A rental firm hires out equipment to small steel fabricators who are short of welders. It needs a mobile robot welding cart: one unit, pushed by hand, that brings a collaborative arm, welding equipment, gas and wire to the job. Hirers get an hour's instruction. They knock the cart against door frames, drag it over cables and leave it in grinding dust. Small parts are welded on the cart itself. For larger work, two people lift the arm onto the hirer's own steel table beside the cart and fix it there without drilling. The firm's fitters must be able to exchange worn or broken parts in their own depot.

The maker is a medium-sized machinery builder with machining, sheet-metal, welding, coating and electrical shops. It has the usual suppliers of castings, forgings, mouldings, extrusions, drives, electronics and welding equipment.

| Item | Target or limit |
|---|---|
| Volume | 300 a year |
| Build cost | at most €24,000 |
| Payload at the tool flange | 5 kg |
| Reach, shoulder axis to last wrist axis | at least 850 mm |
| Joint speed | 180°/s |
| Welding | MAG, 500 A, water-cooled torch |
| Supply | 400 V three-phase, 63 A socket, 25 kW |
| Protection, arm and electrical boxes | IP54 |
| Doorway, leads stowed | 900 mm |
| Length, for a van's tail lift | at most 1,650 mm |
| Mass with gas and wire | at most 400 kg |
| Arm as lifted by two people | at most 50 kg |
| Work area on the cart, clear of the arm | 400 x 400 mm |
| Emergency stop or power loss | arc off, arm held |
| Tool interface | ISO 9409-1-50-4-M6 |
| Gas cylinder | 50 l, 229 x 1,400 mm, outlet DIN 477 no. 6 |
| Wire spool | 300 x 100 mm, 15 kg |

## Design

**What loads the arm and the cart**

The hardest static case is 5 kg held level at full stretch. I set the links at 425, 395 and 140 mm, which gives 960 mm of reach. With estimated link masses, the shoulder then carries 47 N m from the payload (5 × 9.81 × 0.96) and about 84 N m from the arm itself, 131 N m in all. A flange tilted outward adds about 1 N m.

The cart weighs about 360 kg. Even with the castors swung inboard, 166 mm from the centreline, its weight resists tipping with 360 × 9.81 × 0.166 = 586 N m, if its mass lies on the centreline. The loaded arm, stretched sideways, takes about 131 N m of that; leads and pendant hang on one side, so the true centre of mass has to be worked out.

**Fitting it through a door and onto a tail lift**

| Choice | Taken | Rejected, and why |
|---|---|---|
| Gas cylinder | upright behind the cabinet | Beside it: 470 cabinet + 229 cylinder + 265 for leads on the other side = 964 mm, over the doorway |
| Power source and cooler | stacked, with a shelf at 600 mm | Side by side: 325 + 280 = 605 mm in a 467 mm cabinet. In line: about 500 mm longer, over the length limit |
| Running gear | two fixed 286 mm wheels, two braked castors | Four castors: the cart drifts sideways on a sloping floor |
| Arm fixing | three lever-switched magnets | Bolts need holes in the hirer's table; clamps need a free edge |

The wheels are rated at 150 kg each and the castors at 200 kg.

**Holding the arm to a table without holes**

Each magnet is rated at 300 kg, and its centre lies 146 mm from the arm's axis. Tipping over two magnets must tear off the third, 220 mm away: 2.94 kN × 0.22 m = 647 N m. Under a vertical load the shoulder's brake slips at 180 N m; a hard sideways push on the upright arm has no such limit. Three chains with tensioners, not in the model yet, must travel with the cart and back up the magnets: they are to run from the pedestal's three windows, between the magnets, to the frame of the table. On the cart, skins and top cover the frame, so this backing is missed there until anchors for the chains are worked out. The chains' hold has to be tested in every direction.

The cart's top is a 10 mm steel plate, black-oxided so that it conducts and the magnets lie on unpainted steel. Its 10 mm clamping holes, on a 36 × 30 mm grid, take away 7% of the face, so the real hold needs a test.

A 20 mm acetal disc between base and arm keeps welding current out of the joints. The foot's bolts end in steel bushes that stop 4 mm short of the disc's underside.

**Two joint sizes for six axes**

Six tailored joints would save some weight. Two sizes mean that the depot stocks two sets of spares, and each housing pattern is cast 900 times a year. Each joint has a frameless motor, a hollow 100:1 strain wave unit with crossed rollers, two encoder discs and a pin brake. At 180°/s (30 rpm) the motor turns at 3,000 rpm.

| Axis | Static need, 5 kg | Reducer rated / peak | Motor × 100, before losses |
|---|---|---|---|
| J1 base | acceleration only, on a level floor | 67 / 157 N m | 240 N m |
| J2 shoulder | 131 N m | 67 / 157 | 240 |
| J3 elbow | 55 N m | 67 / 157 | 240 |
| J4 | 11 N m, load at the flange face | 7.8 / 28 | 50 |
| J5 | about 5 N m, load at the flange face | 7.8 / 28 | 50 |
| J6 | 4.9 N m, load 100 mm off axis | 7.8 / 28 | 50 |

J2 and J4 exceed their rated torque at full stretch. Larger units would need larger housings and add to the lifted weight, so as drawn they can only make short excursions under the peak. To meet the payload, J2 and J4 must still get the next larger reducers, and with them two more housing sizes to stock, sand-cast like the elbow at 300 a year each; the added mass has to fit the 7 kg left for lifting, and J2's need has to be worked out again, as its next size is rated at only about 137 N m. With the torch set of about 2.5 kg, whose centre can lie about 0.33 m from J4, J2 falls to about 112 N m, just over the 108 N m allowed as a mean over a cycle, so a program must not stay at full stretch. J4 stays near 11 N m, which is its own limit for the mean.

The upper arm is a 90 × 4 mm tube. At 180 N m its plain section sees 180,000 / 22,250 = 8 MPa.

**Stopping without breaking the gears**

A sprung pin drops between the six points of a star on the motor shaft. A friction disc brake would hold at any angle but needs more room in a hollow joint. The star sits on a tolerance ring that slips at 1.8 N m (large) or 0.25 N m (small), which is 180 or 25 N m at the joint; J1 has a ring of its own, which slips at 1 N m, or 100 N m at the joint. That ring fits the other large joints too, and in the shoulder it would let the stretched arm fall, 131 N m against 100, so J1's ring and joint must be marked. The price is play: a joint can sink up to 60° / 100 = 0.6° before the pin catches, which for the shoulder alone is 10 mm at full reach. If the power fails at speed, the ring slips until the arm stands. At full stretch only 180 − 131 = 49 N m are left to stop its fall, so that travel must be worked out before release, and ring or top speed changed if it is too long.

Either stop button opens two contactors and cuts the arc at once. The drives ramp down, then the 48 V rail drops and the pins fall.

**What 300 carts a year can pay for**

Moulded or pressed panels over a metre long need tools that this volume and the cost aim do not carry. Cut, rolled and folded sheet needs none.

Shelf and partition are 3 mm thick; 5 mm would add 9 kg. Half of the power source's weight, midway between the shelf's cross rails, bends it to 196 × 378 / 4 / 594 = 31 MPa, and to 98 × 105 / 234 = 44 MPa beside the opening for the leads.

| Pieces | Material | Process and what it asks |
|---|---|---|
| Deck plate, shelf, pedestal, top plate | S235 | laser; flat parts, welded or bolted |
| Frame rails and posts | S235 square and rectangular tube | sawn, some drilled; square ends |
| Skins, doors, hatches, fascia | DC01, 1.5 mm as drawn | laser, roll, bend, powder coat |
| Joint housings | A356 | gravity die casting; bores and faces machined |
| Elbow | A356 | sand casting; one a cart does not pay for a die |
| Output flanges, rotor shafts | 7075-T6 | turned |
| Arm tubes, foot, tool flange | 6061-T6 | turned, milled |
| Brake hubs and stars | C45 | turned; laser-cut |
| Wire tubes | 6061-T6 | turned |
| Insulating disc | acetal | turned, drilled |

Power source, cooler, feeder, controller, reducers, motors, magnets, wheels and hinges are bought.

**Wire, water, gas and current**

Spool, feeder rolls and torch socket share one plane, so the wire leaves the rolls straight into the torch liner. The feeder is live and stands on four insulators, 20 mm high.

At 500 A and 39 V the arc takes 19.5 kW and the power source draws 22 kW. Cooler, controller and fans bring the cart to 25 kW. Three fans move an estimated 800 m³/h, which 3.4 kW of losses warm by 12 to 13 K.

The arm's power and data run inside it, through a turning tube in each joint. A fixed rounded ring at the tube's end keeps the leads off the moving edge. The torch hose stays outside, where it can be changed quickly, and slides through a guide on the forearm. A flow switch blocks the arc below 0.7 l/min of coolant.

**Building it and getting back in**

The frame is welded and coated first. Cooler and power source slide in from the nose, and the electrics go onto a lengthwise partition. Fascia, top, skins and doors follow. Joints are built separately and joined from the foot outward by radial screws under a seal band. Dimples on both sides of each joint mark its zero.

A hirer changes wire through the side door. The spool goes in on edge, because its 300 mm diameter does not pass flat through a 283 mm opening. Fitters reach the controller and fans through two hatches on the far side. The cooler comes out at the nose with the door off, the power source only with both skins and the fascia off too, as the skins lap round the fascia's skirt; both exchanges are still to be tried.

**Check against the brief**

The model does not yet have the changes called for here and above; all of them hold up its release.

| Target | Verdict |
|---|---|
| 300 a year | met by choice of process: no panel tools, two shared housing castings at 600 a year each, sand castings for J2 and J4 |
| Cost | not costed, and to be priced against the €24,000 before release; folded sheet, sawn tube, shared joint parts and bought welding equipment serve it, the two added joint sizes do not |
| Payload 5 kg | missed as a lasting hold at full stretch (J2 131, J4 11 N m); within peak torque |
| Reach | met, 960 mm |
| 180°/s | to be tested under load |
| 500 A | met by the ratings of source, torch and leads: 120 mm² carries 500 A without pauses in air at 25 °C, where 95 mm² would carry 430 A; the leads' heat in the warmer cabinet and coiled on the hook is to be tested, and so is the cooling |
| Supply | met as drawn, 22 + 0.3 cooler + 2.3 controller + 0.06 fans = 24.7 kW, 47 A on the busiest phase; the stronger fans must fit the 0.3 kW left |
| IP54 | to be tested on arm and closed boxes; the vented cabinet round them is only IP20, and the power source breathes its air, so IP54 is missed there; the cabinet needs filters on inlets, shutters on fan outlets, stronger fans to keep up the 800 m³/h, seals on doors and seams, and latches that press the doors on to them, with protection and air flow tested |
| Doorway | met, about 815 mm with a castor swung out and the arm turned along the cart |
| Length | met, 1,463 mm with the arm folded over the cart |
| Mass | to be weighed: the estimate is 360 kg, but the pieces as drawn, with leads and gas, may reach 369 + 22 + 17 = 408 kg, before the chains and the parts called for here; the deck plate must go from 5 to 3 mm, and skins, doors and hatches from 1.5 to 1 mm, 2/5 × 29 + 1/3 × 31 = 22 kg less, with stiffness and total to be worked out |
| Arm lift | met by estimate: 25 arm + 15 base + 2.5 torch set = about 43 kg; the torch hose's reach to a table is to be tested |
| Work area | met, 445 x 466 mm; the front magnet's lever sweeps about 70 mm into it, 100 mm above the plate, when it is switched |
| Stop | arc off by design, and an arm at rest held after up to 0.6° of sink; to be tested; not shown for a power loss at speed |
| Tool flange, cylinder, spool | met: four M6 on a 50 mm circle; rack for 229 x 1,400 mm, regulator to DIN 477 no. 6; spindle for 300 x 100 mm |
| Knocks, cables, an hour's instruction | not shown: the deck's rim guards the skins, but hose, hook and pendant stand out past it, the hose by 235 mm, and need a guard; all three are to be tried with hirers |

Other weak spots:

- The magnets are estimated to twist on the plate at 206 N m, not far above the 180 N m at which the other large joints' brakes slip. J1 bears no weight on a level floor, so its brake slips, and the controller limits its drive, at 100 N m: 206 / 100 = 2.1 times.
- The nose door opens only 45° before it would meet the tyre.
- Only software limits keep the arm off the cabinet and the hose from winding up. A steel hoop on the cylinder's rack must shield valve and regulator from the arm. A closed hood over them would stand in the way of elbow and wrist, so the hoop's shape and strength have to be worked out together with the arm's limits on the cart.
- The 0.3 mm edge break on large sheets needs a deburring brush, because they are too large to tumble.

design.py (build123d, millimetres) builds the pieces and their assembly, and ends with product, the parts list, where each made piece names the folder of its shop programs. Its other words: bodies: what moves as one, the first standing still; joins: how the copies of a body hold; joints: a tree, each at 0 in the pose drawn; stops: copies that meet at the end of a range; couples: gears, screws, belts and cables; followers: pushed along until they touch; rolls: how it runs on the floor; cables: drawn only; order: each copy with the way it comes from, and how far; show: about six seconds of the product at work; along: threaded on before the wire is fixed; yearly: how many are made in a year; spec: the ratings, loads, sizes and flows of such a product; drives: what moves each axis; tools: tool points with their payload; tolerances: datums, sizes and fits that matter, by piece. Part 1 of 6:

FILE: design.py
from collections import Counter
from functools import cache
from math import cos, degrees, hypot, radians, sin, sqrt, tan
from types import SimpleNamespace

from build123d import *


# ---------------------------------------------------------------- arm
BASE_HEIGHT, UPPER_ARM, FOREARM = 152, 425, 395  # foot to J2, J2 to J3, J3 to J4
WRIST_OFFSET, WRIST_LENGTH, FLANGE_REACH = 102, 140, 100  # forearm to J5, J4 to J6, J5 to the flange face
SWING, LEAN, BEND, NOD, ROLL, TWIST = 23.5, 1.8, 80.2, 6, 3, 9

# Side-entry sockets on the boards: from the middle to the mouth, and how far the plug stands out of it
POWER_PLUG, PHASE_PLUG, SIGNAL_PLUG, PLUG_Z = (7.5, 10), (6, 3), (3, 3), 2.5
TERMINAL = (3.8, 0)  # no power plug passes a wrist's wire tube, so there the two cores end in ferrules, in screw terminals
POLE_PITCH = {POWER_PLUG: 5, TERMINAL: 3.5, SIGNAL_PLUG: 0}
TIE_SPAN, TIE_HOLE, TIE_ROOM, RING_LIP = 8, 3, 2.4, 2  # the cable tie that holds the bus to each board, and the lip over the wire tube's mouth

# The two joint sizes. z runs along the joint from the neck's axis toward the cap, the neck points along +x.
LARGE = SimpleNamespace(
    d=116, rim=70, top=86, ring_bore=96,  # barrel, its open end, top of the cap, orange ring
    neck=114, neck_face=72, socket=100, pocket=92, pocket_from=44, channel=14,  # neck
    radial=(4, 12), radial_count=12,  # countersunk screws under the band
    chamber=110.4, out=-61, seat=-40,  # bore at both ends, reducer's output face and seat
    gear_flange=110, gear_flange_t=9, gear_pcd=102, gear_body=90, gear_depth=27.5, gear_screw=(4, 16), gear_count=12,
    gear_out=76, out_pcd=57, out_sink=5, gear_shaft=35, gear_bore=29, gear_in=42, in_pcd=35.5, in_face=-6.5,
    stator=85, stack=23, stack_at=-3.5, winding=5.5, stator_rim=2.2, air_gap_d=63, rotor_bore=51,
    plate_at=27, plate_top=36, plate_pcd=98, plate_screw=(3, 16), bearing=(45, 58, 7), rotor_screw=(3, 50),
    pin_r=37.5, post_r=51.5, tube=(22, 2), wires=(2.6, 2.5),  # brake pin, posts, wire tube, a power core and the data lead
    lead_rise=14, lead_bend=11, lead_crown=(8, 5), tie_r=19,  # the bus from the wire tube over the support ring to its tie
    sockets={  # on the board's top, each with the way that its mouth faces
        "motor": (-24, 0, 180, POWER_PLUG), "tube power": (-1, -45, 90, POWER_PLUG), "neck power": (32, -24, 90, POWER_PLUG), "tube data": (10.5, -41, 90, SIGNAL_PLUG),
        "neck data": (23, 6, 0, SIGNAL_PLUG), "brake": (42, 24, 270, SIGNAL_PLUG), "encoder": (-42, -21, 90, SIGNAL_PLUG)})
SMALL = SimpleNamespace(
    d=80, rim=50, top=61, ring_bore=63,
    neck=78, neck_face=59, socket=68, pocket=62, pocket_from=31, channel=12,
    radial=(3, 10), radial_count=8,
    chamber=75, out=-43, seat=-24,
    gear_flange=74, gear_flange_t=7, gear_pcd=64, gear_body=54, gear_depth=26, gear_screw=(3, 12), gear_count=8,
    gear_out=45, out_pcd=34, out_sink=4, gear_shaft=18, gear_bore=14, gear_in=27, in_pcd=20.5, in_face=8.5,
    stator=60, stack=10, stack_at=8.5, winding=4.5, stator_rim=1.8, air_gap_d=43, rotor_bore=33,
    plate_at=24, plate_top=31, plate_pcd=67, plate_screw=(3, 12), bearing=(30, 37, 4), rotor_screw=(3, 30),
    pin_r=24.5, post_r=34.5, tube=(12, 1.5), wires=(2.2, 2),
    lead_rise=7, lead_bend=8, lead_crown=(6.5, 3.8), tie_r=15.5,
    sockets={
        "motor": (-17.5, 0, 180, PHASE_PLUG), "tube power": (-3.4, -29, 90, TERMINAL), "neck power": (18.5, -3, 0, TERMINAL), "tube data": (4.3, -30, 90, SIGNAL_PLUG),
        "neck data": (17, 4.7, 0, SIGNAL_PLUG), "brake": (26, 17, 270, SIGNAL_PLUG), "encoder": (-25.5, -14, 90, SIGNAL_PLUG)})
NECK_BLEND = 6
RATIO = 100  # strain wave reducers, hollow units of sizes 25 and 14
SPIGOT, RUN_GAP, BAND_T = 12, 0.5, 1  # neck spigot, gap between links, seal band
SLIP, PILOT, BOND, RAW_BOND = 0.04, 0.1, 0.06, 0.24  # play of a slip fit, of a spigot, of a bonded seat, and of one in a board
PRESS, CENTRING = 0.04, 0.02  # interference of a wire tube in its flange, play of a code disc on its seat
SEAT_PLAY = 0.03  # of a reducer in its housing and of the rear bearing's outer ring, which slides under its wave washer
KEY_D, KEY_L, KEY_PROUD, KEY_AT, KEY_PLAY = 5, 10, 3, 5, 0.1  # the pin that clocks each spigot in its socket
ZERO_MARK, MARK_ANGLE = (2.5, 0.75, 5), 90  # the dimples that a joint is mastered by: diameter, depth, distance from the seam; a housing's lies square to its neck
OUT_PILOT, STAR_T, STAR_POINTS, POST_A, BOARD_T, CAP_TOP, RING_T, GASKET_T = 2.5, 3, 6, 15, 1.6, 3.4, 2, 1.6
POST_ANGLES, PLATE_ANGLES = (45, 135, 225, 315), (25, 155, 205, 335)
BRAKE_ANGLE, READER_ANGLE, FOOT_SCREWS = 90, 270, [(7, -7), (7, 7)]  # solenoid and read head on the end plate
SHOULDER_OFFSET = LARGE.neck_face - LARGE.out
WRIST_EXTENSION = WRIST_LENGTH - WRIST_OFFSET

FOOT_D, FOOT_RIM, FOOT_CONE, FOOT_PCD, FOOT_PIN_R, FOOT_SCALLOP, FOOT_ANGLE = 149, 14, 70, 132, 68, 18.4, 60
FOOT_PORT_Z, FOOT_PORT_R, FOOT_PORT_FACE = 36, 62, 28  # the seat of the arm's socket
UPPER_TUBE, UPPER_BORE, UPPER_FLARE = 90, 82, 17
FORE_TUBE, FORE_BORE, FORE_SEAT, FORE_LAP, FORE_START = 78, 70, 71, 24, 90
ELBOW_WALL, LAP_PIN_ANGLE = 5, 90  # the cross pins of the forearm's laps lie along J3
# Sections of the elbow: the point on the inside of the bend and the one on its outside, as (toward J3, along the forearm), and the width across.
ELBOW_ROWS = [((60, 57), (60, -57), 114), ((53, 57), (36, -55), 108), ((46, 59), (-1, -41), 97), ((41, 64), (-28, -7), 87), ((39, 72), (-38, 40), 80),
              ((39, FORE_START), (-39, FORE_START), 78)]

# Tool flange: ISO 9409-1-50-4-M6.
ISO_SPIGOT, ISO_PROUD, ISO_RECESS, ISO_RECESS_DEPTH, ISO_PCD, ISO_THREAD_DEPTH, ISO_PIN = 63, 6, 31.5, 6.2, 50, 12.5, 6
PIN_SHANK, PIN_HEAD, PIN_LAND, PIN_RELIEF = 6.02, 5.99, 1.8, 30  # that flange's diamond pin: p6 shank, g6 head, width of its two lands, angle of its four flats to the line between them
TOOL_ROOM, TOOL_BOARD_Z, TOOL_BOARD_D, TOOL_BOARD_PCD, TOOL_PLUG_R = 60, 22, 56, 48, 19
TOOL_SOCKETS = {"power": (1.5, -15.5, 90, TERMINAL), "data": (9.2, -18, 90, SIGNAL_PLUG)}
TOOL_PORT_Z, TOOL_BUTTON_ANGLES, TOOL_SOCKET_ANGLE = 33, (330, 150), 240
SENSOR_D, SENSOR_LIP, SENSOR_BODY, SENSOR_BOSS, SENSOR_END, SENSOR_PCD = 75, 5.5, 13, 38, 25, 27
GRIP_END, GRIP_WAIST, GRIP_D, GRIP_FOOT, GRIP_BORE, GRIP_PCD = 124, 51, 64, 70, 36, 52
KEYPAD_Z, KEYPAD_L, KEYPAD_W, KEYPAD_FLOOR, KEYPAD_FACE = -79, 70, 28, 20, 30.5
WIDE_KEY, SMALL_KEY = (18, 8), (5, 6)
WIDE_KEYS, SMALL_KEYS = [(0, 16), (0, -26)], [(x, y) for y in (2, -12) for x in (-7.5, 0, 7.5)]
SWITCH_H, MEMBRANE_T, KEY_TOP, KEY_GAP = 3.8, 0.5, 11, 0.3  # the tactile switches under the sealing membrane; the keys' height over the board, their play
KEY_PIP, KEY_EAR = (3, 0.8), (1, 1)  # under each key, the pip that presses and the two ears that keep it in
LAMP_AT, LAMP_WINDOW = (0, 29), (7, 2.5)
KEY_LEAD_Y = -5  # the socket on the key board's back
TORCH_PLATE_T, TONGUE_W, TONGUE_END, LINK_T, LINK_START, LINK_KNEE, LINK_LEG = 10, 40, 84, 8, 44, 100, 42
TONGUE_SCREWS, LINK_SCREWS = (54, 74), (-67, -55)
TONGUE_PINS, TONGUE_PIN_L = [(54, -10), (74, 10)], 16
TORCH_AT, TORCH_TILT, NECK_BEND, NECK_TWIST = (167, 0, -192), 23, 22, 8  # middle of the clamp, from the flange face
TORCH_D, TORCH_TOP, TORCH_COLLAR, NECK_D, NECK_LENGTH, NECK_END, NOZZLE_D, NOZZLE_L = 36, 343, 165, 14, 197, 126, 25, 64
CLAMP_D, CLAMP_LOW, CLAMP_LUG, CLAMP_WEB, CLAMP_SLIT, CLAMP_SCREWS = 50, -14, 36, 20, 1.5, [(30, -5), (30, 11)]
HOSE_D, GUIDE_AT, GUIDE_HIGH, GUIDE_W, GUIDE_EYE, GUIDE_MOUTH, GUIDE_ANGLE = 29, 182, 74, 20, 33, 25, 20

# ---------------------------------------------------------------- magnetic base
ARM_X, PEDESTAL_H, PEDESTAL_T, PEDESTAL_TOP_T, PEDESTAL_NARROW, PEDESTAL_WIDE = 914, 103, 6, 10, 80, 66  # the last two: axis to the narrow and the wide faces
PEDESTAL_WINDOW, PEDESTAL_HOLES, PEDESTAL_PCD, MAGNET_ANGLES = (68, 44), (35, 75), 84, (60, 180, 300)
MAGNET_L, MAGNET_W, MAGNET_H, LEVER_R, LEVER_Z = 133, 60, 67, 150, 100
MAGNET_SCREWS = [(y, z) for y in (-13, 13) for z in (30, 54)]
DISC_D, DISC_T = 184, 20
DISC_SLEEVE_D, DISC_GRIP, DISC_COLLAR = 11, 9, 1.5  # steel sleeves round its screws

# ---------------------------------------------------------------- cart
LENGTH, WIDTH, CORNER, DECK_Z, TOP_Z, SKIN = 1180, 470, 130, 190, 1098, 1.5
DECK_FRONT, DECK_REAR, DECK_W, DECK_CORNER, DECK_H, DECK_T, RIM_T = -28, 1435, 530, 160, 48, 5, 3
NOSE_Z, NOSE_SLOPE, NOSE_R, FASCIA_END = 828, 30, 140, 255
NOSE_DOOR_X, NOSE_DOOR_Z, WINDOW_W, WINDOW_Z = 170, 803, 120, (282, 774)
DOOR_X, DOOR_Z, GAP, SKIN_FOOT = (742, 1023), (262, 993), 2, 3
VENT_AT, VENT_PITCH, VENT_COUNT, VENT_L, VENT_W = (495, 345), (48.5, 17.8), (9, 10), 36, 6
DOOR_VENT_X, DOOR_VENT_RISE, DOOR_VENT_PITCH, DOOR_VENT_L = 961, 218.5, 39, 26
PULL_X, PULL_L, PULL_W, PULL_SCREWS = 783, 148, 35, 80
PULL_BUTTON_AT, PULL_BUTTON_D, PULL_SEAM_AT, PULL_SEAM_W, PULL_MARKS = 52, 10, -36, 2, 0.5  # the last: their depth
FLAP_TO, FLAP_MARGIN, FLAP_T, FLAP_PULL_AT = 213, 16, 3, 46  # along the slope
FLAP_PULL_NOTCH = (44, 4)
TOP_T, ROOF_T, GRID_AT, GRID_PITCH, GRID_COUNT, GRID_D = 10, 1, 720, (36, 30), (24, 14), 10
HUB_AT, HUB_D, HUB_R, BAR_AT, BAR_R, BAR_D, HANDLE_T, HUB_BOLTS = (316, 956), 116, 66, (166, 1162), 23, 32, 8, 38
HOOK_L, HOOK_D, COIL_W, COIL_H = 240, 40, 280, 424
WHEEL_X, WHEEL_D, WHEEL_W, WHEEL_Y, AXLE_D, AXLE_BRACKET_Y = 250, 286, 36, 268, 20, 234
AXLE_SPIGOT, AXLE_BRACKET_T = 22, 10
CASTOR_AT, CASTOR_H, CASTOR_D, CASTOR_TRAIL, CASTOR_STEM = (1197, 212), 170, 110, 46, 16
CYLINDER_X, CYLINDER_D, CYLINDER_H, CYLINDER_CAP = 1312, 229, 1350, 50
OUTLET_ANGLE, OUTLET_R, OUTLET_Z, OUTLET_D, OUTLET_THREAD = 55, 50, 1332, 21.8, 12  # the valve's outlet, DIN 477 no. 6
REGULATOR_BARB, FLOWMETER_AT = (80, 66), 48  # the end of its hose tail, below the outlet and beyond it; the needle valve, below the outlet
TUBE_STUB, NEEDLE_STUB = (12, 1, 5), (8, 0.5, 7)  # the threads of the flowmeter's tube and needle: diameter, pitch, length
RACK_T, RACK_BACK, RACK_SIDE, RACK_END, RACK_TOP, RACK_SHOULDER = 3, 33, 121, 1302, 1122, 1062
RACK_HOLE_Z, RACK_HOLE_PITCH, RACK_GROUP_PITCH, RACK_HOLE_SPAN, RACK_HOLE_H = 648, 79, 279, (50, 104), (68, 27)
STRAP_Z, STRAP_W, STRAP_X = (360, 955), 24, 1289
PENDANT_X, PENDANT_Y, PENDANT_SIZE, HOLDER_X, HOLDER_W, HOLDER_Z = 857, 352, (276, 40, 200), 897, 170, (900, 1102)
HOLDER_T, HOLDER_EAR, HOLDER_LIP, CLIP_W = 3, 8, 18, 140  # ears beside the pendant's clip, lips at the shelf's ends
PARK_X, PARK_Y, PARK_W, PARK_T, PARK_SCREW_X = (760, 860), 322, 40, 3, (825, 848)  # the plate that the work clamp is parked on

# The frame and all that the skins hide
POST, RAIL, TUBE_WALL, POST_X, RAIL_Y, CROSS_RAIL_X = 30, 40, 2, (316, 724), 115, (WHEEL_X, 1320)
TOP_RAIL_END, TOP_BOLT_X, REAR_BOLTS = 1040, (396, 684, 972), [(y, z) for y in (-16, 16) for z in (300, 980)]
SKIN_FLANGES, SKIN_SCREW_X, SKIN_SCREW_Y, FASCIA_SCREW_Y = ((345, 695), (755, 1030)), (380, 660, 790, 995), 219, (-150, 0, 150)
SHELF_Z, SHELF_X, SHELF_W, PANEL_T, PARTITION_Y, PARTITION_END = 600, (60, 739), 396, 3, 100, 1130
WELDER_X, WELDER_SIZE, COOLER_X, COOLER_SIZE = 320, (500, 325, 400), 330, (520, 280, 350)
WELDER_FEET, COOLER_FEET = (260, 355), (360, 310)
# On the partition: middle (x, z), side (-1 toward the door), size (width, height, depth), screw pattern.
DISTRIBUTION, FLOW_SWITCH = ((817, 890), -1, (150, 280, 160), (110, 300)), ((850, 245), 1, (60, 30, 36), (40, 50))
GAS_VALVE, CHOPPER = ((1098, 720), -1, (44, 60, 50), (30, 80)), ((1045, 480), 1, (70, 150, 40), (40, 170))
CONTROLLER, ROUTER = ((893, 520), 1, (180, 245, 44.5), (140, 265)), ((975, 730), 1, (110, 80, 30), (80, 100))
MAINS_HOLE, CONTROL_HOLE, CABLE_HOLE_D, EARTH_AT = (780, 670), (855, 690), 40, (790, 600)
INSULATOR_FLATS, INSULATOR_L, INSULATOR_STUD = 14, 20, 4  # the feeder is live, and stands on four of these
# The spool goes in edgewise through the side door and is then slid back onto its spindle, whose axis lies along the cart at (y, z).
SPOOL_BRACKET_X, SPOOL_BRACKET_T, SPOOL_AT, SPINDLE_SIZE, SPINDLE_SCREWS, SPOOL_SLIDE = 1080, 5, (-60, 580), (90, 90, 161), (60, 60), 135
SPOOL_W, SPOOL_FROM, SPOOL_HUB, WIRE_R = 100, 45, 52, 141  # the last: to the outer layer of wire
# The feeder hangs under the spool, at (y, z) on the same bracket. Its inlet guide, rolls, guide tube and the torch's socket lie on one line across the cart, in the spool's middle plane.
FEEDER_AT, FEEDER_SIZE, FEEDER_SCREWS, FEED_INLET, GUIDE_TUBE = (15, 320), (150, 200, 70), (110, 220), 85, (12, 20)  # the last: its diameter and its length in the feeder
TORCH_SOCKET = (SPOOL_BRACKET_X - SPOOL_FROM - SPOOL_W / 2, FEEDER_AT[1])
FILLER_AT, FILLER_TILT = (-75, 265), 45  # on the cooler's front, behind the nose door
# On the far skin, as (x, z):
STOP_BOX_AT, STOP_BOX_SCREWS = (580, 1005), 100
RETURN_GLAND, MAINS_GLAND, ARM_SOCKET, COOLANT_PORTS = (790, 290), (860, 300), (1030, 255), [(940, 245), (978, 245)]  # the last: return and flow
GLANDS = {32: [RETURN_GLAND, MAINS_GLAND], 20: [ARM_SOCKET], 40: [TORCH_SOCKET], 14: COOLANT_PORTS}  # by thread
GAS_GLAND = (85, 260)  # in the rear wall, as (y, z)
MAINS_D, HEAVY_D, LIGHT_D = 24, 22, 9  # mains lead 5 x 10 mm2; welding leads 120 mm2; gas and coolant hoses and arm cable
HATCH_AT, HATCH_SIZE, HATCH_LAP = (892, 585), (296, 450), 20  # gives on to controller and router
FAN_HATCH_AT, FAN_HATCH_SIZE = (520, 665), (368, 430)  # carries the fans, and gives on to the backs of power source and cooler
FAN_AT, FAN_SIZE, FAN_DEPTH, FAN_BORE, FAN_HUB, FAN_SCREWS = [(490, 780), (616, 780), (616, 535)], 120, 38, 115.6, 54, (105, 105)
GUARD_WIRE, GUARD_RINGS = 1.6, range(117, 0, -15)
NOSE_DOOR_LIP, LATCH_PUSH, LATCH_THROW = 18, 3, 12  # the return flange that its latch holds; how far the latch can be pushed in, and how far it throws
LATCH_GAP = LATCH_PUSH + 1  # the seam at the nose door's free edge leaves room for the push, and so is wider than the others
RIB_W, RIB_T, RIB_INSET, RIB_END, STILE, STILE_Y = 30, 2, 3, 160, 25, 90.5  # the nose door's two ribs, from its edges, and the tube between them
NOSE_HINGE_Z, HINGE_ARM_T, HINGE_SLOT = (245, 750), 10, 2  # its hinges stand on arms of the frame, and slots let it be set in height
SKIRT_INSET, SKIRT_LOW, SKIRT_SCREW_Z, ROOT_GAP = 3.3, 806, (840, 1030), 0.1  # the fascia's skirt inside the skins; the gap at a weld's root
HINGE_Y, HINGE_HEEL, DOOR_SWING, NOSE_SWING = 6.5, 12, 95, 45  # concealed pivot: its depth behind the sheet, its distance from the edge, its stops
DOOR_HINGE_Z = (DOOR_Z[0] + 70, 690, DOOR_Z[1] - 50)  # the middle one lies above the spool's axis
DOOR_EARTH_Z, DOOR_EARTH_SAG = 830, 50  # the loop of its earth wire hangs clear of the spool
DOOR_STOP_W, DOOR_STOP_T, DOOR_STOP_L, DOOR_STOP_FROM = 15, 5, 330, 30  # the side door's rebate, above and below its catch; the last: from the catch's middle
FLAP_STOP = (200, 18)  # the ledge under the flap's lower edge

EDGE_BREAK = 0.3  # sheets too large to tumble pass a deburring brush after the laser; it rounds their cut edges, most of which are drawn chamfered

HALF, INNER = WIDTH / 2, WIDTH / 2 - SKIN
POST_Y = INNER - POST / 2
FRAME_TOP = TOP_Z - TOP_T - ROOF_T
UNDER_DECK = DECK_Z - DECK_T
DOOR_MIDDLE = (sum(DOOR_X) / 2, sum(DOOR_Z) / 2)
FLAP_FROM = FLAP_MARGIN + 4
NOSE_KNEE = (TOP_Z - NOSE_Z) * tan(radians(NOSE_SLOPE))  # where slope and top would meet
NOSE_TANGENT = NOSE_R * tan(radians(90 - NOSE_SLOPE) / 2)
SLOPE_LENGTH = (TOP_Z - NOSE_Z) / cos(radians(NOSE_SLOPE)) - NOSE_TANGENT

# ---------------------------------------------------------------- standard parts
PITCH = {2.5: 0.45, 3: 0.5, 4: 0.7, 5: 0.8, 6: 1, 8: 1.25, 20: 1.5}
CORE = {2.5: 2.05, 3: 2.5, 4: 3.3, 5: 4.2, 6: 5, 8: 6.8, 20: 18.5}
CLEAR = {2.5: 2.9, 3: 3.4, 4: 4.5, 5: 5.5, 6: 6.6, 8: 9}
CAP_HEAD = {2.5: (4.5, 2), 3: (5.5, 2.5), 4: (7, 3), 5: (8.5, 4), 6: (10, 5), 8: (13, 6)}  # ISO 4762: head, key
SUNK_KEY = {2.5: 1.5, 3: 2, 4: 2.5, 5: 3, 6: 4, 8: 5}  # ISO 10642 and ISO 7380
GLAND = {14: (12, 19, 45), 20: (8, 25, 27), 32: (9, 36, 35), 40: (15, 53, 80)}  # thread behind the panel's face, flats, height; M14 is a coolant coupling, M40 the torch connector
GLAND_NUT = {14: (19, 5), 20: (26, 6), 32: (41, 7), 40: (50, 9.5)}  # flats, height
ARM_PORT, ARM_PLUG = (23, 6, 20), (27, 9, 84)  # M23 connector: its thread, and where that starts and ends; the plug's diameter and ends
BUTTON_HEAD = {4: (7.6, 2.2), 5: (9.5, 2.75), 6: (10.5, 3.3)}  # ISO 7380
SLEEVE_D, SLEEVE_L = {6: 10, 8: 11}, 40  # round coupling nuts; welded through the tubes, they keep the bolts from crushing them
UP, DOWN = (Align.CENTER, Align.CENTER, Align.MIN), (Align.CENTER, Align.CENTER, Align.MAX)


# ---------------------------------------------------------------- sketches and cutters used by many pieces
def outline(points, plane=Plane.XY):
    """A closed polygon; a third number rounds that corner, or chamfers it if negative."""
    with BuildSketch() as sketch:
        with BuildLine():
            Polyline([p[:2] for p in points], close=True)
        make_face()
        for p in points:
            if len(p) == 3:
                corner = sketch.vertices().sort_by_distance((*p[:2], 0))[0]
                fillet(corner, p[2]) if p[2] > 0 else chamfer(corner, -p[2])
    face = sketch.sketch.face()
    return plane * (face if face.normal_at().Z > 0 else -face)


def disc(d):
    return Face(Wire.make_circle(d / 2))


def section(*points):
    """The half section of a round piece, as (diameter, z), with the third number of outline."""
    return outline([(p[0] / 2, *p[1:]) for p in points], Plane.XZ)


@cache
def ring(bore, d, low, high):
    with BuildPart() as part:
        revolve(section((bore, low), (d, low), (d, high), (bore, high)), Axis.Z)
    return part.part


@cache
def tapped(d, depth):
    """A blind tapped hole below z = 0, drilled three pitches deeper."""
    end = -depth - 3 * PITCH[d]
    with BuildPart() as hole:
        revolve(section((0, 0), (d, 0), (d, -depth), (CORE[d], -depth), (CORE[d], end), (0, end)), Axis.Z)
    return hole.part


@cache
def sunk(d, depth):
    """Countersink and clearance hole for an ISO 10642 screw whose head lies on z = 0."""
    head = 2.24 * d
    with BuildPart() as hole:
        revolve(section((0, 1), (head + 2, 1), (CLEAR[d], (CLEAR[d] - head) / 2), (CLEAR[d], -depth), (0, -depth)), Axis.Z)
    return hole.part


def round_about(r, angles, z=0):
    return [Rot(0, 0, a) * Pos(r, 0, z) for a in angles]


def spaced(count, start=0):
    return [start + 360 * k / count for k in range(count)]


def radially(r, angles, z):
    """Places on a cylinder, each with its z pointing outward."""
    return [Rot(0, 0, a) * Pos(r, 0, z) * Rot(0, 90, 0) for a in angles]


def four(size):
    return [(x * size[0] / 2, y * size[1] / 2) for x in (-1, 1) for y in (-1, 1)]


def frame(origin, x, z):
    return Plane(origin, x_dir=x, z_dir=z).location


def folded(points, t, radius, plane):
    """The section of a bent sheet: points run along one face, the metal lies to their left; radius is each bend's inside."""
    ways = [(Vector(b) - Vector(a)).normalized() for a, b in zip(points, points[1:])]
    left = [Vector(-w.Y, w.X) for w in ways]
    radii = radius if isinstance(radius, (list, tuple)) else [radius] * (len(points) - 2)
    near, far = [points[0]], [tuple(Vector(points[0]) + left[0] * t)[:2]]
    for k, r in enumerate(radii):
        turns_left = ways[k].cross(ways[k + 1]).Z > 0
        inner = Vector(points[k + 1]) + (left[k] + left[k + 1]) * (t / (1 + left[k].dot(left[k + 1])))
        near.append((*points[k + 1], r + t * turns_left))
        far.append((inner.X, inner.Y, r + t * (not turns_left)))
    return outline(near + [points[-1], tuple(Vector(points[-1]) + left[-1] * t)[:2]] + far[::-1], plane)


def break_edges(part, t, size, select=Select.ALL, shape=chamfer, covered=max(GLANDS) + 1):
    """Breaks the edges where a sheet's two faces meet its cuts; size 0 leaves them as the laser does. Round holes up to covered lie under a screw, nut or gland, and are drawn square."""
    if size:
        sides = Counter(e for f in part.faces() if 2 * f.area > t * sum(edge.length for edge in f.edges()) for e in f.edges())
        shape([e for e in part.edges(select) if sides[e] == 1 and not (e.is_closed and 2 * e.radius <= covered)], size)


@cache
def cap_screw(d, length):
    head, key = CAP_HEAD[d]
    with BuildPart() as screw:
        revolve(section((0, d), (head, d), (head, 0), (d, 0), (d, -length), (0, -length)), Axis.Z)
        with BuildSketch(Plane.XY.offset(d)):
            RegularPolygon(key / 2, 6, major_radius=False)
        extrude(amount=-0.55 * d, mode=Mode.SUBTRACT)
    return screw.part


@cache
def sunk_screw(d, length):
    with BuildPart() as screw:
        revolve(section((0, 0), (2.24 * d, 0), (d, -0.62 * d), (d, -length), (0, -length)), Axis.Z)
        with BuildSketch():
            RegularPolygon(SUNK_KEY[d] / 2, 6, major_radius=False)
        extrude(amount=-0.44 * d, mode=Mode.SUBTRACT)
    return screw.part


@cache
def button_screw(d, length):
    head, high = BUTTON_HEAD[d]
    with BuildPart() as screw:
        revolve(section((0, high), (0.8 * d, high), (0.9 * head, 0.4 * high), (head, 0.15 * high), (head, 0), (d, 0), (d, -length), (0, -length)), Axis.Z)
        with BuildSketch(Plane.XY.offset(high)):
            RegularPolygon(SUNK_KEY[d] / 2, 6, major_radius=False)
        extrude(amount=-0.6 * high, mode=Mode.SUBTRACT)
    return screw.part


def coupling_nut(d):
    return ring(d, SLEEVE_D[d], 0, SLEEVE_L)


def make_clinch_nut():
    with BuildPart() as nut:
        revolve(section((5, -0.9), (6.4, -0.9), (6.4, 0), (8.7, 0), (8.7, 2), (5, 2)), Axis.Z)
    return nut.part


@cache
def dowel(d, length):
    with BuildPart() as pin:
        revolve(section((0, 0), (d, 0, -0.6), (d, length, -0.6), (0, length)), Axis.Z)
    return pin.part


@cache
def gland(d, cable):
    """Cable gland, shut on its cable, its thread toward -z."""
    thread, flats, high = GLAND[d]
    with BuildPart() as part:
        revolve(section((0, -thread), (d, -thread), (d, 0), (flats - 1, 0), (flats - 1, high, 3), (0, high)), Axis.Z)
        with BuildSketch():
            RegularPolygon(flats / 2, 6, major_radius=False)
        extrude(amount=flats / 4)
        Hole(cable / 2)
    return part.part


@cache
def gland_nut(d):
    flats, high = GLAND_NUT[d]
    with BuildPart() as nut:
        with BuildSketch():
            RegularPolygon(flats / 2, 6, major_radius=False)
            Circle(d / 2, mode=Mode.SUBTRACT)
        extrude(amount=high)
    return nut.part


def make_arm_socket():
    """M23 panel socket with an M20 thread toward -z. Its contacts and their key are left out"""
    d, start, end = ARM_PORT
    with BuildPart() as part:
        revolve(section((14, -GLAND[20][0]), (20, -GLAND[20][0]), (20, 0), (d, 0), (d, end), (19, end), (19, start), (0, start), (0, 0), (14, 0)), Axis.Z)
        with BuildSketch():
            RegularPolygon(12, 6, major_radius=False)
        extrude(amount=start)
    return part.part


def make_arm_plug():
    """In its socket's coordinates; its ring is screwed home."""
    (d, start, end), (thread, _, mouth) = ARM_PLUG, ARM_PORT
    with BuildPart() as part:
        revolve(section((thread, start), (d, start, -1), (d, 32, -1), (d - 2, 32), (d - 2, end - 16), (d - 8, end), (LIGHT_D, end), (LIGHT_D, end - 20), (0, end - 20), (0, start),
                        (18.6, start), (18.6, mouth), (thread, mouth)), Axis.Z)
    return part.part


def make_fan_screw():
    with BuildPart() as screw:
        revolve(section((0, 4.5), (7, 4.5), (10.4, 2.6), (10.4, 0), (5.5, 0), (5.5, -8.6), (1.1, -13), (0, -13)), Axis.Z)
        with Locations((0, 0, 4.5)), PolarLocations(0, 2, angular_range=180):
            Box(5.5, 1.2, 2.5, align=DOWN, mode=Mode.SUBTRACT)
    return screw.part


def make_rail_plug():
    with BuildPart() as plug:
        with BuildSketch():
            RectangleRounded(POST, POST, TUBE_WALL + 1)
        extrude(amount=4)
        with BuildSketch():
            RectangleRounded(POST - 2 * TUBE_WALL, POST - 2 * TUBE_WALL, 1)
            Rectangle(POST - 9, POST - 9, mode=Mode.SUBTRACT)
        extrude(amount=-13)
    return plug.part


@cache
def grommet(bore, hole, grip):
    """Rubber grommet, its groove below z = 0."""
    with BuildPart() as part:
        revolve(section((bore, 2), (hole + 5, 2, 1.5), (hole + 5, 0), (hole, 0), (hole, -grip), (hole + 2, -grip), (hole - 2, -grip - 3), (bore, -grip - 3)), Axis.Z)
    return part.part


# ---------------------------------------------------------------- joints
def radial_angles(j):
    return spaced(j.radial_count, 180 / j.radial_count)


def radial_screws(j):
    """The screws round a socket whose face is z = 0 and which opens toward +z; their heads lie just under the band."""
    return radially(j.neck / 2 - BAND_T - 0.3, radial_angles(j), -SPIGOT / 2)


def key_pin(j, z=-KEY_AT, angle=0):
    """The inner end of a spigot's key pin."""
    return radially((j.socket - PILOT) / 2 + KEY_PROUD - KEY_L, [angle], z)[0]


KEY_SLOT = (KEY_D + KEY_PLAY, KEY_AT + KEY_D / 2 + 1)  # width and depth


@cache
def sleeve(j_size):
    """The socket that takes an output flange, with its seat for the band and its slot for the key pin: face on z = 0, floor at -SPIGOT."""
    j = SIZES[j_size]
    with BuildPart() as part:
        revolve(section((j.socket, -SPIGOT), (j.neck - 2 * BAND_T, -SPIGOT), (j.neck - 2 * BAND_T, 0), (j.socket, 0, -0.5)), Axis.Z)
        with Locations(radial_screws(j)):
            add(sunk(j.radial[0], 6), mode=Mode.SUBTRACT)
        Box(j.neck, *KEY_SLOT, align=(Align.MIN, Align.CENTER, Align.MAX), mode=Mode.SUBTRACT)
    return part.part


SIZES = {"large": LARGE, "small": SMALL}
NECK = frame((0, 0, 0), (0, 0, 1), (1, 0, 0))  # z along the neck


@cache
def housing_body(size):
    """Barrel and neck with their blend, drawn long at all three ends."""
    j = SIZES[size]
    with BuildPart() as body:
        with BuildSketch(Plane.XY.offset(j.out - 10)):
            add(Rot(0, 0, 180) * disc(j.d))
        extrude(amount=j.rim - j.out + 20)
        with BuildSketch(Plane.YZ):
            add(Rot(0, 0, 90) * disc(j.neck))
        extrude(amount=j.neck_face + 10)
        fillet([e for e in body.edges() if e.geom_type not in (GeomType.LINE, GeomType.CIRCLE)], NECK_BLEND)
    return body.part


@cache
def neck_pocket(size, beyond=0):
    """The cored room between the barrel's wall and the neck's socket."""
    j = SIZES[size]
    with BuildPart() as room:
        with BuildSketch(Plane.YZ.offset(j.pocket_from)):
            Circle(j.pocket / 2)
        extrude(amount=j.neck_face - j.pocket_from + beyond)
        Cylinder(j.d / 2, j.d, rotation=(0, 0, 180), mode=Mode.SUBTRACT)
        fillet([e for e in room.edges() if e.bounding_box().max.X < j.d / 2 + 0.1 and any(abs(hypot(p.Y, p.Z) - j.pocket / 2) < 0.01 for p in [e @ 0.5])], 2.5)
    return room.part


def housing_bores(j):
    """The barrel's bores from the output end to the cap, as (diameter, from, to)."""
    gear_end = j.seat + j.gear_depth + 0.5
    return [(j.chamber, j.out + RUN_GAP, j.seat), (j.gear_body + SEAT_PLAY, j.seat, gear_end), (j.stator - j.stator_rim - 0.2, gear_end, j.stack_at),
            (j.stator + BOND, j.stack_at, j.plate_at), (j.chamber, j.plate_at, j.rim)]


def cable_channel(j):
    """Floor, start and end of the slot that leads from the neck's middle into the rear chamber."""
    return j.stator / 2 + 3.5, -j.channel / 2, j.pocket / 2 - 1


def zero_mark(j):
    """A joint stands at its zero, the middle of its range, when this dimple and the one beyond the seal band lie in line."""
    return radially(j.d / 2, [MARK_ANGLE], j.out + ZERO_MARK[2])[0]


def socket_mark(d, angle):
    """The dimple beyond the band of a socket whose face is z = 0; the angle counts from its key slot."""
    return radially(d / 2, [angle], -SPIGOT - ZERO_MARK[2])[0]


def housing_marks(j):
    """The neck's dimple serves J2 and J4, whose outputs sit in a housing."""
    return [zero_mark(j), Pos(j.neck_face, 0, 0) * NECK * socket_mark(j.neck, MARK_ANGLE)]


def housing(size):
    j = SIZES[size]
    floor, start, end = cable_channel(j)
    with BuildPart() as part:
        add(housing_body(size))
        with Locations((-j.d, 0, j.out + RUN_GAP)):
            Box(j.d + j.neck_face - SPIGOT, 2 * j.d, j.rim - j.out - RUN_GAP, align=(Align.MIN, Align.CENTER, Align.MIN), mode=Mode.INTERSECT)
        add(neck_pocket(size), mode=Mode.SUBTRACT)
        with Locations(Pos(j.neck_face, 0, 0) * NECK):
            add(sleeve(size))
        steps = [p for d, low, high in housing_bores(j) for p in ((d, low), (d, high))]
        revolve(section((0, steps[0][1]), *steps, (0, j.rim)), Axis.Z, mode=Mode.SUBTRACT)
        for d, z in ((j.gear_body + SEAT_PLAY, j.seat), (j.stator + BOND, j.plate_at), (j.chamber, j.rim)):  # lead-ins
            with Locations((0, 0, z)):
                Cone(d / 2 + 0.5, d / 2, 0.5, rotation=(0 if z < 0 else 180, 0, 0), align=UP, mode=Mode.SUBTRACT)
        with BuildSketch(Plane.YZ.offset(floor)):
            with Locations((0, (start + end) / 2)):
                SlotOverall(end - start, j.channel, rotation=90)
        extrude(amount=j.d, mode=Mode.SUBTRACT)
        with Locations([p * Rot(180, 0, 0) for p in round_about(j.gear_pcd / 2, spaced(j.gear_count), j.seat)]):
            add(tapped(j.gear_screw[0], j.gear_screw[1] - j.gear_flange_t + 1), mode=Mode.SUBTRACT)
        with Locations(round_about(j.plate_pcd / 2, PLATE_ANGLES, j.plate_at)):
            add(tapped(3, j.plate_screw[1] - j.plate_top + j.plate_at + 1), mode=Mode.SUBTRACT)
        with Locations(housing_marks(j)):
            Hole(ZERO_MARK[0] / 2, ZERO_MARK[1])
    return part.part


def spigot_holes(j, z):
    return radially(j.socket / 2, radial_angles(j), z)


def tube_seat(j):
    return j.tube[0] + 1


LONG_FLANGE_MARK = Pos(0, 0, SMALL.out) * socket_mark(SMALL.d, MARK_ANGLE - 180)


def output_flange(size, extension=0):
    """Screwed to the reducer's output; the next neck slides over it. With an extension it is also a length of the wrist."""
    j = SIZES[size]
    d, end, collar = j.socket - PILOT, j.out - SPIGOT - extension, j.gear_out + 8
    seat = j.neck - 2 * BAND_T  # the long flange carries its joint's seal band itself
    outside = [(seat, j.out), (seat, j.out - SPIGOT), (j.d, j.out - SPIGOT), (j.d, end + SPIGOT + RUN_GAP), (d, end + SPIGOT + RUN_GAP)] if extension else [(d, j.out)]
    inside = [(j.out_pcd + 12, end), (j.out_pcd + 12, j.out - SPIGOT)] if extension else []
    with BuildPart() as part:
        revolve(section((tube_seat(j), j.out - 2, -0.3), (j.gear_shaft + 3, j.out - 2), (j.gear_shaft + 3, j.out), (j.gear_out + SLIP / 2, j.out),
                        (j.gear_out + SLIP / 2, j.out + OUT_PILOT, -0.3), (collar, j.out + OUT_PILOT), (collar, j.out), *outside, (d, end, -0.5), *inside,
                        (tube_seat(j), j.out - SPIGOT, -0.5)), Axis.Z)
        with Locations([p * Rot(180, 0, 0) for p in round_about(j.out_pcd / 2, spaced(j.gear_count), j.out - SPIGOT)]):
            CounterBoreHole(CLEAR[j.radial[0]] / 2, CAP_HEAD[j.radial[0]][0] / 2 + 0.5, j.out_sink, SPIGOT)
        with Locations(spigot_holes(j, end + SPIGOT / 2)):
            add(tapped(j.radial[0], j.radial[1] - 2.5), mode=Mode.SUBTRACT)
        with Locations(key_pin(j, end + SPIGOT - KEY_AT)):
            Cylinder(KEY_D / 2, KEY_L, align=UP, mode=Mode.SUBTRACT)
        if extension:
            with Locations(LONG_FLANGE_MARK):
                Hole(ZERO_MARK[0] / 2, ZERO_MARK[1])
    return part.part


def board_z(j):
    return j.plate_top + POST_A


def disc_z(j):
    """The underside of both code discs."""
    return j.plate_top + 7


def tube_journal(j):
    return j.tube[0] - 1


def tube_bore(j):
    return j.tube[0] - 2 * j.tube[1]


def wire_tube(j):
    """Pressed into the output flange up to its collar, where its mouth is rounded for the leads. The press seat, the code disc's seat and its shoulder are turned in one set-up."""
    d, bore, seat, collar = j.tube[0], tube_bore(j), tube_seat(j) + PRESS, j.out - SPIGOT
    low, high = collar - 1.5, board_z(j) + BOARD_T - 0.3
    with BuildPart() as part:
        revolve(section((bore, low, 1.2), (d + 4, low), (d + 4, collar), (seat, collar), (seat, j.out - 2, -0.3), (d, j.out - 2), (d, disc_z(j)), (tube_journal(j), disc_z(j)),
                        (tube_journal(j), high, -0.3), (bore, high)), Axis.Z)
    return part.part


def bearing_z(j):
    return j.plate_top - 2 - j.bearing[2]


def journal(j):
    """The rear bearing is bonded on: an aluminium shaft would not keep a press fit."""
    return j.bearing[0] - BOND / 2


def rotor_shaft(j):
    """Centred on the wave generator, and clamped to it by the brake hub's screws, which it guides."""
    low, rotor, high, seat = j.in_face - 4.5, j.stack_at - 2, j.plate_top + 1.5, bearing_z(j)
    d, shoulder = j.rotor_bore - BOND, j.bearing[0] + 2
    with BuildPart() as part:
        revolve(section((j.gear_in + SLIP / 2, low, -0.5), (d + 4, low), (d + 4, rotor), (d, rotor), (d, seat - 3), (shoulder, seat - 3 + (d - shoulder) / 2), (shoulder, seat),
                        (journal(j), seat), (journal(j), high, -0.4), (j.gear_bore, high), (j.gear_bore, j.in_face), (j.gear_in + SLIP / 2, j.in_face)), Axis.Z)
        with Locations(round_about(j.in_pcd / 2, spaced(6))):
            Hole(CLEAR[3] / 2)
    return part.part


def lead_ways(j):
    """Notches for the bus and for the motor's leads."""
    with BuildSketch() as ways:
        with PolarLocations(j.pin_r + 14, 2):
            RectangleRounded(30, j.channel, 4)
    return ways.sketch


def end_plate(j):
    """Carries the rear bearing, the brake's solenoid, the read head and the posts."""
    low, high, d, seat = j.plate_at, j.plate_top, j.chamber - PILOT, j.bearing[1] + SEAT_PLAY
    with BuildPart() as part:
        revolve(section((seat, low, -0.4), (d, low, -0.4), (d, high), (j.bearing[1] - 3, high), (j.bearing[1] - 3, high - 1), (seat, high - 1)), Axis.Z)
        extrude(Pos(0, 0, low) * lead_ways(j), amount=high - low, mode=Mode.SUBTRACT)
        with Locations(round_about(j.plate_pcd / 2, PLATE_ANGLES)):
            Hole(CLEAR[3] / 2)
        with Locations(round_about(j.post_r, POST_ANGLES) + foot_screws(j, 0)):
            Hole(2.5 / 2)
        with Locations(round_about(j.pin_r, [BRAKE_ANGLE], high)):  # guides the brake pin's tip
            Hole(2, 4)
    return part.part


def foot_screws(j, z):
    return [p * Pos(x, y) for p in round_about(j.pin_r, (BRAKE_ANGLE, READER_ANGLE), z) for x, y in FOOT_SCREWS]


def star_seat(j):
    """Diameter and underside of the hub's seat for the star."""
    return 2 * j.pin_r - 15, j.plate_top + 0.5


def motor_disc_bore(j):
    return star_seat(j)[0] - 5


def brake_hub(j):
    """Carries the star, and on its rim, round a lip, the motor's code disc."""
    (seat, low), pilot = star_seat(j), journal(j) + SLIP
    high, rim_in, rim_out, lip = low + STAR_T, motor_disc_bore(j) - 2, seat + 2, motor_disc_bore(j) - CENTRING
    with BuildPart() as part:
        revolve(section((j.gear_bore, low + 1), (pilot, low + 1), (pilot, low, -0.3), (seat, low, -0.4), (seat, high), (rim_out, high),
                        (rim_out, disc_z(j)), (lip, disc_z(j)), (lip, disc_z(j) + 1), (rim_in, disc_z(j) + 1), (rim_in, high), (j.gear_bore, high)), Axis.Z)
        with Locations(round_about(j.in_pcd / 2, spaced(6))):
            Hole(CLEAR[3] / 2)
    return part.part


def tolerance_ring(j):
    """Lets the star slip when the pin drops at speed, so that the reducer never bears more than two thirds of its momentary torque."""
    seat, low = star_seat(j)
    return ring(seat - 0.04, seat + 1.04, low + 0.4, low + STAR_T)  # its waves stand 0.3 higher when free


def brake_star(j):
    """Six points for the brake pin."""
    (seat, low), tip, root = star_seat(j), j.pin_r + 2, j.pin_r - 3
    with BuildPart() as part:
        with BuildSketch(Plane.XY.offset(low)) as star:
            with PolarLocations(tip, STAR_POINTS):
                Rectangle(12, 6)
            Circle(root)
            Circle(tip, mode=Mode.INTERSECT)
            fillet([v for v in star.vertices() if abs(hypot(v.X, v.Y) - root) < 0.01 and v.Y], 1.5)
            Circle(seat / 2 + 0.5, mode=Mode.SUBTRACT)
        extrude(amount=STAR_T)
    return part.part


def cap(j):
    low, step = j.rim + GASKET_T, j.top - RING_T
    with BuildPart() as part:
        revolve(section((0, j.top), (j.ring_bore - 0.4, j.top), (j.ring_bore - 0.4, step), (j.d, step), (j.d, low), (j.chamber, low), (j.chamber, j.top - CAP_TOP),
                        (0, j.top - CAP_TOP)), Axis.Z)
        with Locations(round_about(j.post_r, POST_ANGLES)):
            Hole(CLEAR[2.5] / 2)
    return part.part


def cap_ring(j):
    with BuildPart() as part:
        revolve(section((j.ring_bore, j.top - RING_T), (j.d, j.top - RING_T), (j.d, j.top, -0.8), (j.ring_bore, j.top)), Axis.Z)
        with Locations(round_about(j.post_r, POST_ANGLES, j.top)):
            add(sunk(2.5, RING_T), mode=Mode.SUBTRACT)
    return part.part


def board_radius(j):
    return j.chamber / 2 - 0.7


def driver_board(j):
    with BuildPart() as part:
        with BuildSketch():
            Circle(board_radius(j))
            Circle(j.tube[0] / 2 + 1.5, mode=Mode.SUBTRACT)
            with PolarLocations(j.post_r + 3.5, 4, POST_ANGLES[0]):
                SlotOverall(10, 3, mode=Mode.SUBTRACT)
            with PolarLocations(board_radius(j), 2):  # the bus is threaded through these with its plugs on
                RectangleRounded(13, j.channel - 2, 2, mode=Mode.SUBTRACT)
            with Locations((0, -j.tie_r)), GridLocations(TIE_SPAN, 0, 2, 1):
                Circle(TIE_HOLE / 2, mode=Mode.SUBTRACT)
        extrude(amount=BOARD_T)
    return part.part


def ring_mouth(j):
    return tube_bore(j) - 0.5


def support_ring(j):
    """The bearing of the wire tube's far end. Its rounded lip stands still and keeps the leads off the turning tube. It is bonded into the board last, where the tube puts it."""
    bore, d, top = tube_journal(j) + 2 * SLIP, j.tube[0] + 3 - RAW_BOND, BOARD_T + RING_LIP
    with BuildPart() as part:
        revolve(section((bore, -2, -0.3), (d, -2, -0.3), (d, BOARD_T), (d + 2, BOARD_T), (d + 2, top), (ring_mouth(j), top, 1.2), (ring_mouth(j), BOARD_T + 0.5), (bore, BOARD_T + 0.5)), Axis.Z)
    return part.part

# bought parts of a joint
def reducer_housing(j):
    face, low = j.out + 3, j.seat - j.gear_flange_t
    with BuildPart() as part:
        revolve(section((j.gear_shaft + 1, j.seat - 2), (j.gear_out + 1, j.seat - 2), (j.gear_out + 1, face), (j.gear_body, face), (j.gear_body, low), (j.gear_flange, low),
                        (j.gear_flange, j.seat), (j.gear_body, j.seat), (j.gear_body, j.seat + j.gear_depth, -0.8), (j.gear_shaft + 1, j.seat + j.gear_depth)), Axis.Z)
        with Locations(round_about(j.gear_pcd / 2, spaced(j.gear_count))):
            Hole(j.gear_screw[0] / 2 + 0.25)
    return part.part


def reducer_output(j):
    with BuildPart() as part:
        revolve(section((j.gear_shaft + 1, j.out), (j.gear_out, j.out, -0.5), (j.gear_out, j.seat - 2.3), (j.gear_shaft + 1, j.seat - 2.3)), Axis.Z)
        with Locations(round_about(j.out_pcd / 2, spaced(j.gear_count), j.out)):
            Cylinder(j.radial[0] / 2, 1.5 * j.radial[0], align=UP, mode=Mode.SUBTRACT)
    return part.part


def wave_generator(j):
    collar = j.seat + j.gear_depth + 0.4
    with BuildPart() as part:
        revolve(section((j.gear_bore, j.out - 1), (j.gear_shaft, j.out - 1), (j.gear_shaft, collar), (j.gear_in, collar), (j.gear_in, j.in_face), (j.gear_bore, j.in_face)), Axis.Z)
        with Locations(round_about(j.in_pcd / 2, spaced(6), j.in_face)):
            Cylinder(1.5, 4.5, align=DOWN, mode=Mode.SUBTRACT)
    return part.part


def stator(j):
    low, high, outer, inner = j.stack_at, j.stack_at + j.stack, j.stator - 2 * j.stator_rim, j.air_gap_d + 2.6
    with BuildPart() as part:
        revolve(section((j.air_gap_d, low), (inner, low), (inner, low - j.winding, -1.3), (outer, low - j.winding, -1.3), (outer, low), (j.stator, low), (j.stator, high), (outer, high),
                        (outer, high + j.winding, -1.3), (inner, high + j.winding, -1.3), (inner, high), (j.air_gap_d, high)), Axis.Z)
    return part.part


def rotor(j):
    return ring(j.rotor_bore, j.air_gap_d - 1.2, j.stack_at - 2, j.stack_at + j.stack + 2)


def bearing_outer(j):
    bore, d, width = j.bearing
    low, inner = bearing_z(j), d - (d - bore) / 3
    with BuildPart() as part:
        add(ring(inner, d, low, low + width))
        add(ring(0, inner + 0.9, low + 0.95, low + width - 0.95), mode=Mode.SUBTRACT)  # raceway
    return part.part


def bearing_inner(j):
    """The inner ring with its balls."""
    bore, d, width = j.bearing
    low, third = bearing_z(j), (d - bore) / 3
    with BuildPart() as part:
        add(ring(bore, bore + third, low, low + width))
        add(ring(bore, d - third + 0.8, low + 1, low + width - 1))
    return part.part


def wave_washer(j):
    return ring(j.bearing[1] - 3.6, j.bearing[1] - 0.4, j.plate_top - 2, j.plate_top - 1)


def motor_disc(j):
    return ring(motor_disc_bore(j), 2 * j.pin_r - 13, disc_z(j), disc_z(j) + 1)


def output_disc(j):
    low, bore = disc_z(j), tube_journal(j) + CENTRING
    with BuildPart() as part:
        revolve(section((bore, low), (2 * j.pin_r - 24, low), (2 * j.pin_r - 24, low + 1), (bore + 3, low + 1), (bore + 3, low + 5), (bore, low + 5)), Axis.Z)
    return part.part


def bracket_foot():
    """The foot that solenoid and read head share; x points away from the joint's axis."""
    with BuildPart() as part:
        with BuildSketch():
            with Locations((7, 0)):
                SlotOverall(20, 6, rotation=90)
            with Locations(FOOT_SCREWS):
                Circle(1.35, mode=Mode.SUBTRACT)
        extrude(amount=2)
    return part.part


def make_brake_solenoid():
    with BuildPart() as part:
        add(bracket_foot())
        extrude(outline([(4, 2), (9, 2), (9, 14), (0, 14), (0, 4), (4, 4)], Plane.XZ), amount=3.5, both=True)
        add(ring(0, 10, 4, 14))
        revolve(section((0, 4), (3.7, 4), (3.7, 6), (6.4, 6), (6.4, 13), (0, 13)), Axis.Z, mode=Mode.SUBTRACT)
    return part.part


def make_brake_pin():
    """Drawn lifted, as with power on; its spring drops it between the star's points."""
    with BuildPart() as part:
        revolve(section((0, 4), (3.6, 4, -0.5), (3.6, 11.5), (6.2, 11.5), (6.2, 13), (0, 13)), Axis.Z)
    return part.part


def make_read_head():
    with BuildPart() as part:
        add(bracket_foot())
        extrude(outline([(4, 2), (9, 2), (9, 12.5), (-16, 12.5), (-16, 9), (4, 9)], Plane.XZ), amount=3.5, both=True)
    return part.part


@cache
def post(length):
    """M2.5 male-female hexagon standoff on z = 0."""
    with BuildPart() as part:
        with BuildSketch():
            RegularPolygon(2.5, 6, major_radius=False, rotation=30)
        extrude(amount=length)
        Cylinder(1.25, 6, align=DOWN)
        with Locations((0, 0, length)):
            Cylinder(1.25, 6, align=DOWN, mode=Mode.SUBTRACT)
    return part.part


def make_lead_tie():
    """Drawn tight round the board, whose top is z = 0, and the leads on it."""
    with BuildPart() as part:
        with BuildSketch(Plane.XZ):
            with Locations((0, (TIE_ROOM - BOARD_T) / 2)):
                RectangleRounded(TIE_SPAN + 1, TIE_ROOM + BOARD_T + 2, 1.2)
                Rectangle(TIE_SPAN - 1, TIE_ROOM + BOARD_T, mode=Mode.SUBTRACT)
        extrude(amount=1.25, both=True)
        with Locations((-TIE_SPAN / 2 - 1.5, 0, 0.2)):  # head
            Box(4, 4.4, 3.6, align=UP)
    return part.part


def cap_post_length(j):
    return round(j.top - CAP_TOP - board_z(j) - BOARD_T)


def band(j):
    """Drawn as fitted: it is stretched 4% over the screws, and its lip lies in the gap between two links."""
    seat, top = j.neck - 2 * BAND_T, RUN_GAP - 0.05
    with BuildPart() as part:
        revolve(section((seat, -SPIGOT), (j.neck, -SPIGOT), (j.neck, top), (seat - 2, top), (seat - 2, 0), (seat, 0)), Axis.Z)
    return part.part


def cap_gasket(j):
    return ring(j.chamber, j.d, j.rim, j.rim + GASKET_T)


def make_large_housing():
    return housing("large")


def make_large_output_flange():
    return output_flange("large")


def make_large_wire_tube():
    return wire_tube(LARGE)


def make_large_rotor_shaft():
    return rotor_shaft(LARGE)


def make_large_end_plate():
    return end_plate(LARGE)


def make_large_brake_hub():
    return brake_hub(LARGE)


def make_large_brake_star():
    return brake_star(LARGE)


def make_large_cap():
    return cap(LARGE)


def make_large_cap_ring():
    return cap_ring(LARGE)


def make_large_driver_board():
    return driver_board(LARGE)


def make_large_support_ring():
    return support_ring(LARGE)


def make_small_housing():
    return housing("small")


def make_small_output_flange():
    return output_flange("small")


def make_small_wire_tube():
    return wire_tube(SMALL)


def make_small_rotor_shaft():
    return rotor_shaft(SMALL)


def make_small_end_plate():
    return end_plate(SMALL)


def make_small_brake_hub():
    return brake_hub(SMALL)


def make_small_brake_star():
    return brake_star(SMALL)


def make_small_cap():
    return cap(SMALL)


def make_small_cap_ring():
    return cap_ring(SMALL)


def make_small_driver_board():
    return driver_board(SMALL)


def make_small_support_ring():
    return support_ring(SMALL)


def make_long_output_flange():
    return output_flange("small", WRIST_EXTENSION)


# ---------------------------------------------------------------- links
FOOT_TOP = BASE_HEIGHT + LARGE.out
FOOT_BOLTS = round_about(FOOT_PCD / 2, spaced(4, 45), FOOT_RIM)
FOOT_PINS = round_about(FOOT_PIN_R, (90, 180))
FOOT_PORT = radially(FOOT_PORT_R, [0], FOOT_PORT_Z)[0]
FOOT_MARK = Pos(0, 0, FOOT_TOP) * socket_mark(LARGE.neck, MARK_ANGLE - 90 - FOOT_ANGLE)  # at its zero the arm points to the cart's nose


def make_foot():
    floor = FOOT_TOP - SPIGOT
    with BuildPart() as part:
        revolve(section((LARGE.pocket, 0), (FOOT_D, 0), (FOOT_D, FOOT_RIM - 2), (LARGE.neck, FOOT_CONE), (LARGE.neck, floor), (LARGE.pocket, floor)), Axis.Z)
        with Locations((0, 0, FOOT_TOP)):
            add(sleeve("large"))
        with BuildSketch(Plane.XY.offset(FOOT_RIM)):  # room for the bolts' heads
            with PolarLocations(FOOT_PCD / 2 + 10.5, 4, 45):
                SlotCenterToCenter(20, FOOT_SCALLOP)
        extrude(amount=floor - FOOT_RIM, mode=Mode.SUBTRACT)
        with Locations(FOOT_BOLTS):
            Hole(CLEAR[8] / 2, FOOT_RIM)
        with Locations(FOOT_PINS[0]):
            Cylinder(4, 10, align=UP, mode=Mode.SUBTRACT)
        with BuildSketch():  # slot for the second pin
            with Locations((-FOOT_PIN_R - 5, 0)):
                SlotCenterToCenter(12, 8.1)
        extrude(amount=10, mode=Mode.SUBTRACT)
        with Locations(FOOT_PORT):  # M20 x 1.5 for the arm's socket, whose two leads go in with their plugs on
            Cylinder(FOOT_PORT_FACE / 2, 20, align=UP, mode=Mode.SUBTRACT)
            Cylinder(10, 20, align=DOWN, mode=Mode.SUBTRACT)
        with Locations(FOOT_MARK):
            Hole(ZERO_MARK[0] / 2, ZERO_MARK[1])
    return part.part


def make_upper_arm_tube():
    """From the shoulder's neck (z = 0 is J2) to the elbow's."""
    end, spigot = LARGE.neck_face - SPIGOT, LARGE.socket - PILOT
    shoulder = LARGE.neck_face + RUN_GAP
    half = [(UPPER_BORE, end), (spigot, end, -0.5), (spigot, shoulder), (LARGE.neck, shoulder), (LARGE.neck, shoulder + 4), (UPPER_TUBE, shoulder + UPPER_FLARE, 4)]
    with BuildPart() as part:
        revolve(section(*half, *[(p[0], UPPER_ARM - p[1], *p[2:]) for p in half[::-1]]), Axis.Z)
        with Locations(spigot_holes(LARGE, end + SPIGOT / 2) + spigot_holes(LARGE, UPPER_ARM - end - SPIGOT / 2)):
            Hole(LARGE.radial[0] / 2, 11)
        with Locations([key_pin(LARGE, z, 180) for z in (LARGE.neck_face - KEY_AT, UPPER_ARM - LARGE.neck_face + KEY_AT)]):
            Hole(KEY_D / 2, KEY_L)
    return part.part


def elbow_body(wall=0):
    """The bend from J3 (at -y) into the forearm (+z), or with a wall the room inside it."""
    faces = []
    for inner, outer, width in ELBOW_ROWS:
        a, b = Vector(0, -inner[0], inner[1]), Vector(0, -outer[0], outer[1])
        way = (b - a).normalized()
        faces.append(Plane((a + b) / 2, x_dir=-way, z_dir=(0, -way.Z, way.Y)) * Face(Wire.make_ellipse((b - a).length / 2 - wall, width / 2 - wall)))
    with BuildPart() as part:
        loft(faces)
    return part.part


ELBOW_SOCKET = frame((0, -LARGE.neck_face, 0), (0, 0, 1), (0, -1, 0))
ELBOW_MARK = ELBOW_SOCKET * socket_mark(LARGE.neck - 2, MARK_ANGLE - 180)
ELBOW_BORE = FORE_SEAT - 10
FORE_END = FOREARM - SMALL.neck_face - RUN_GAP - 3
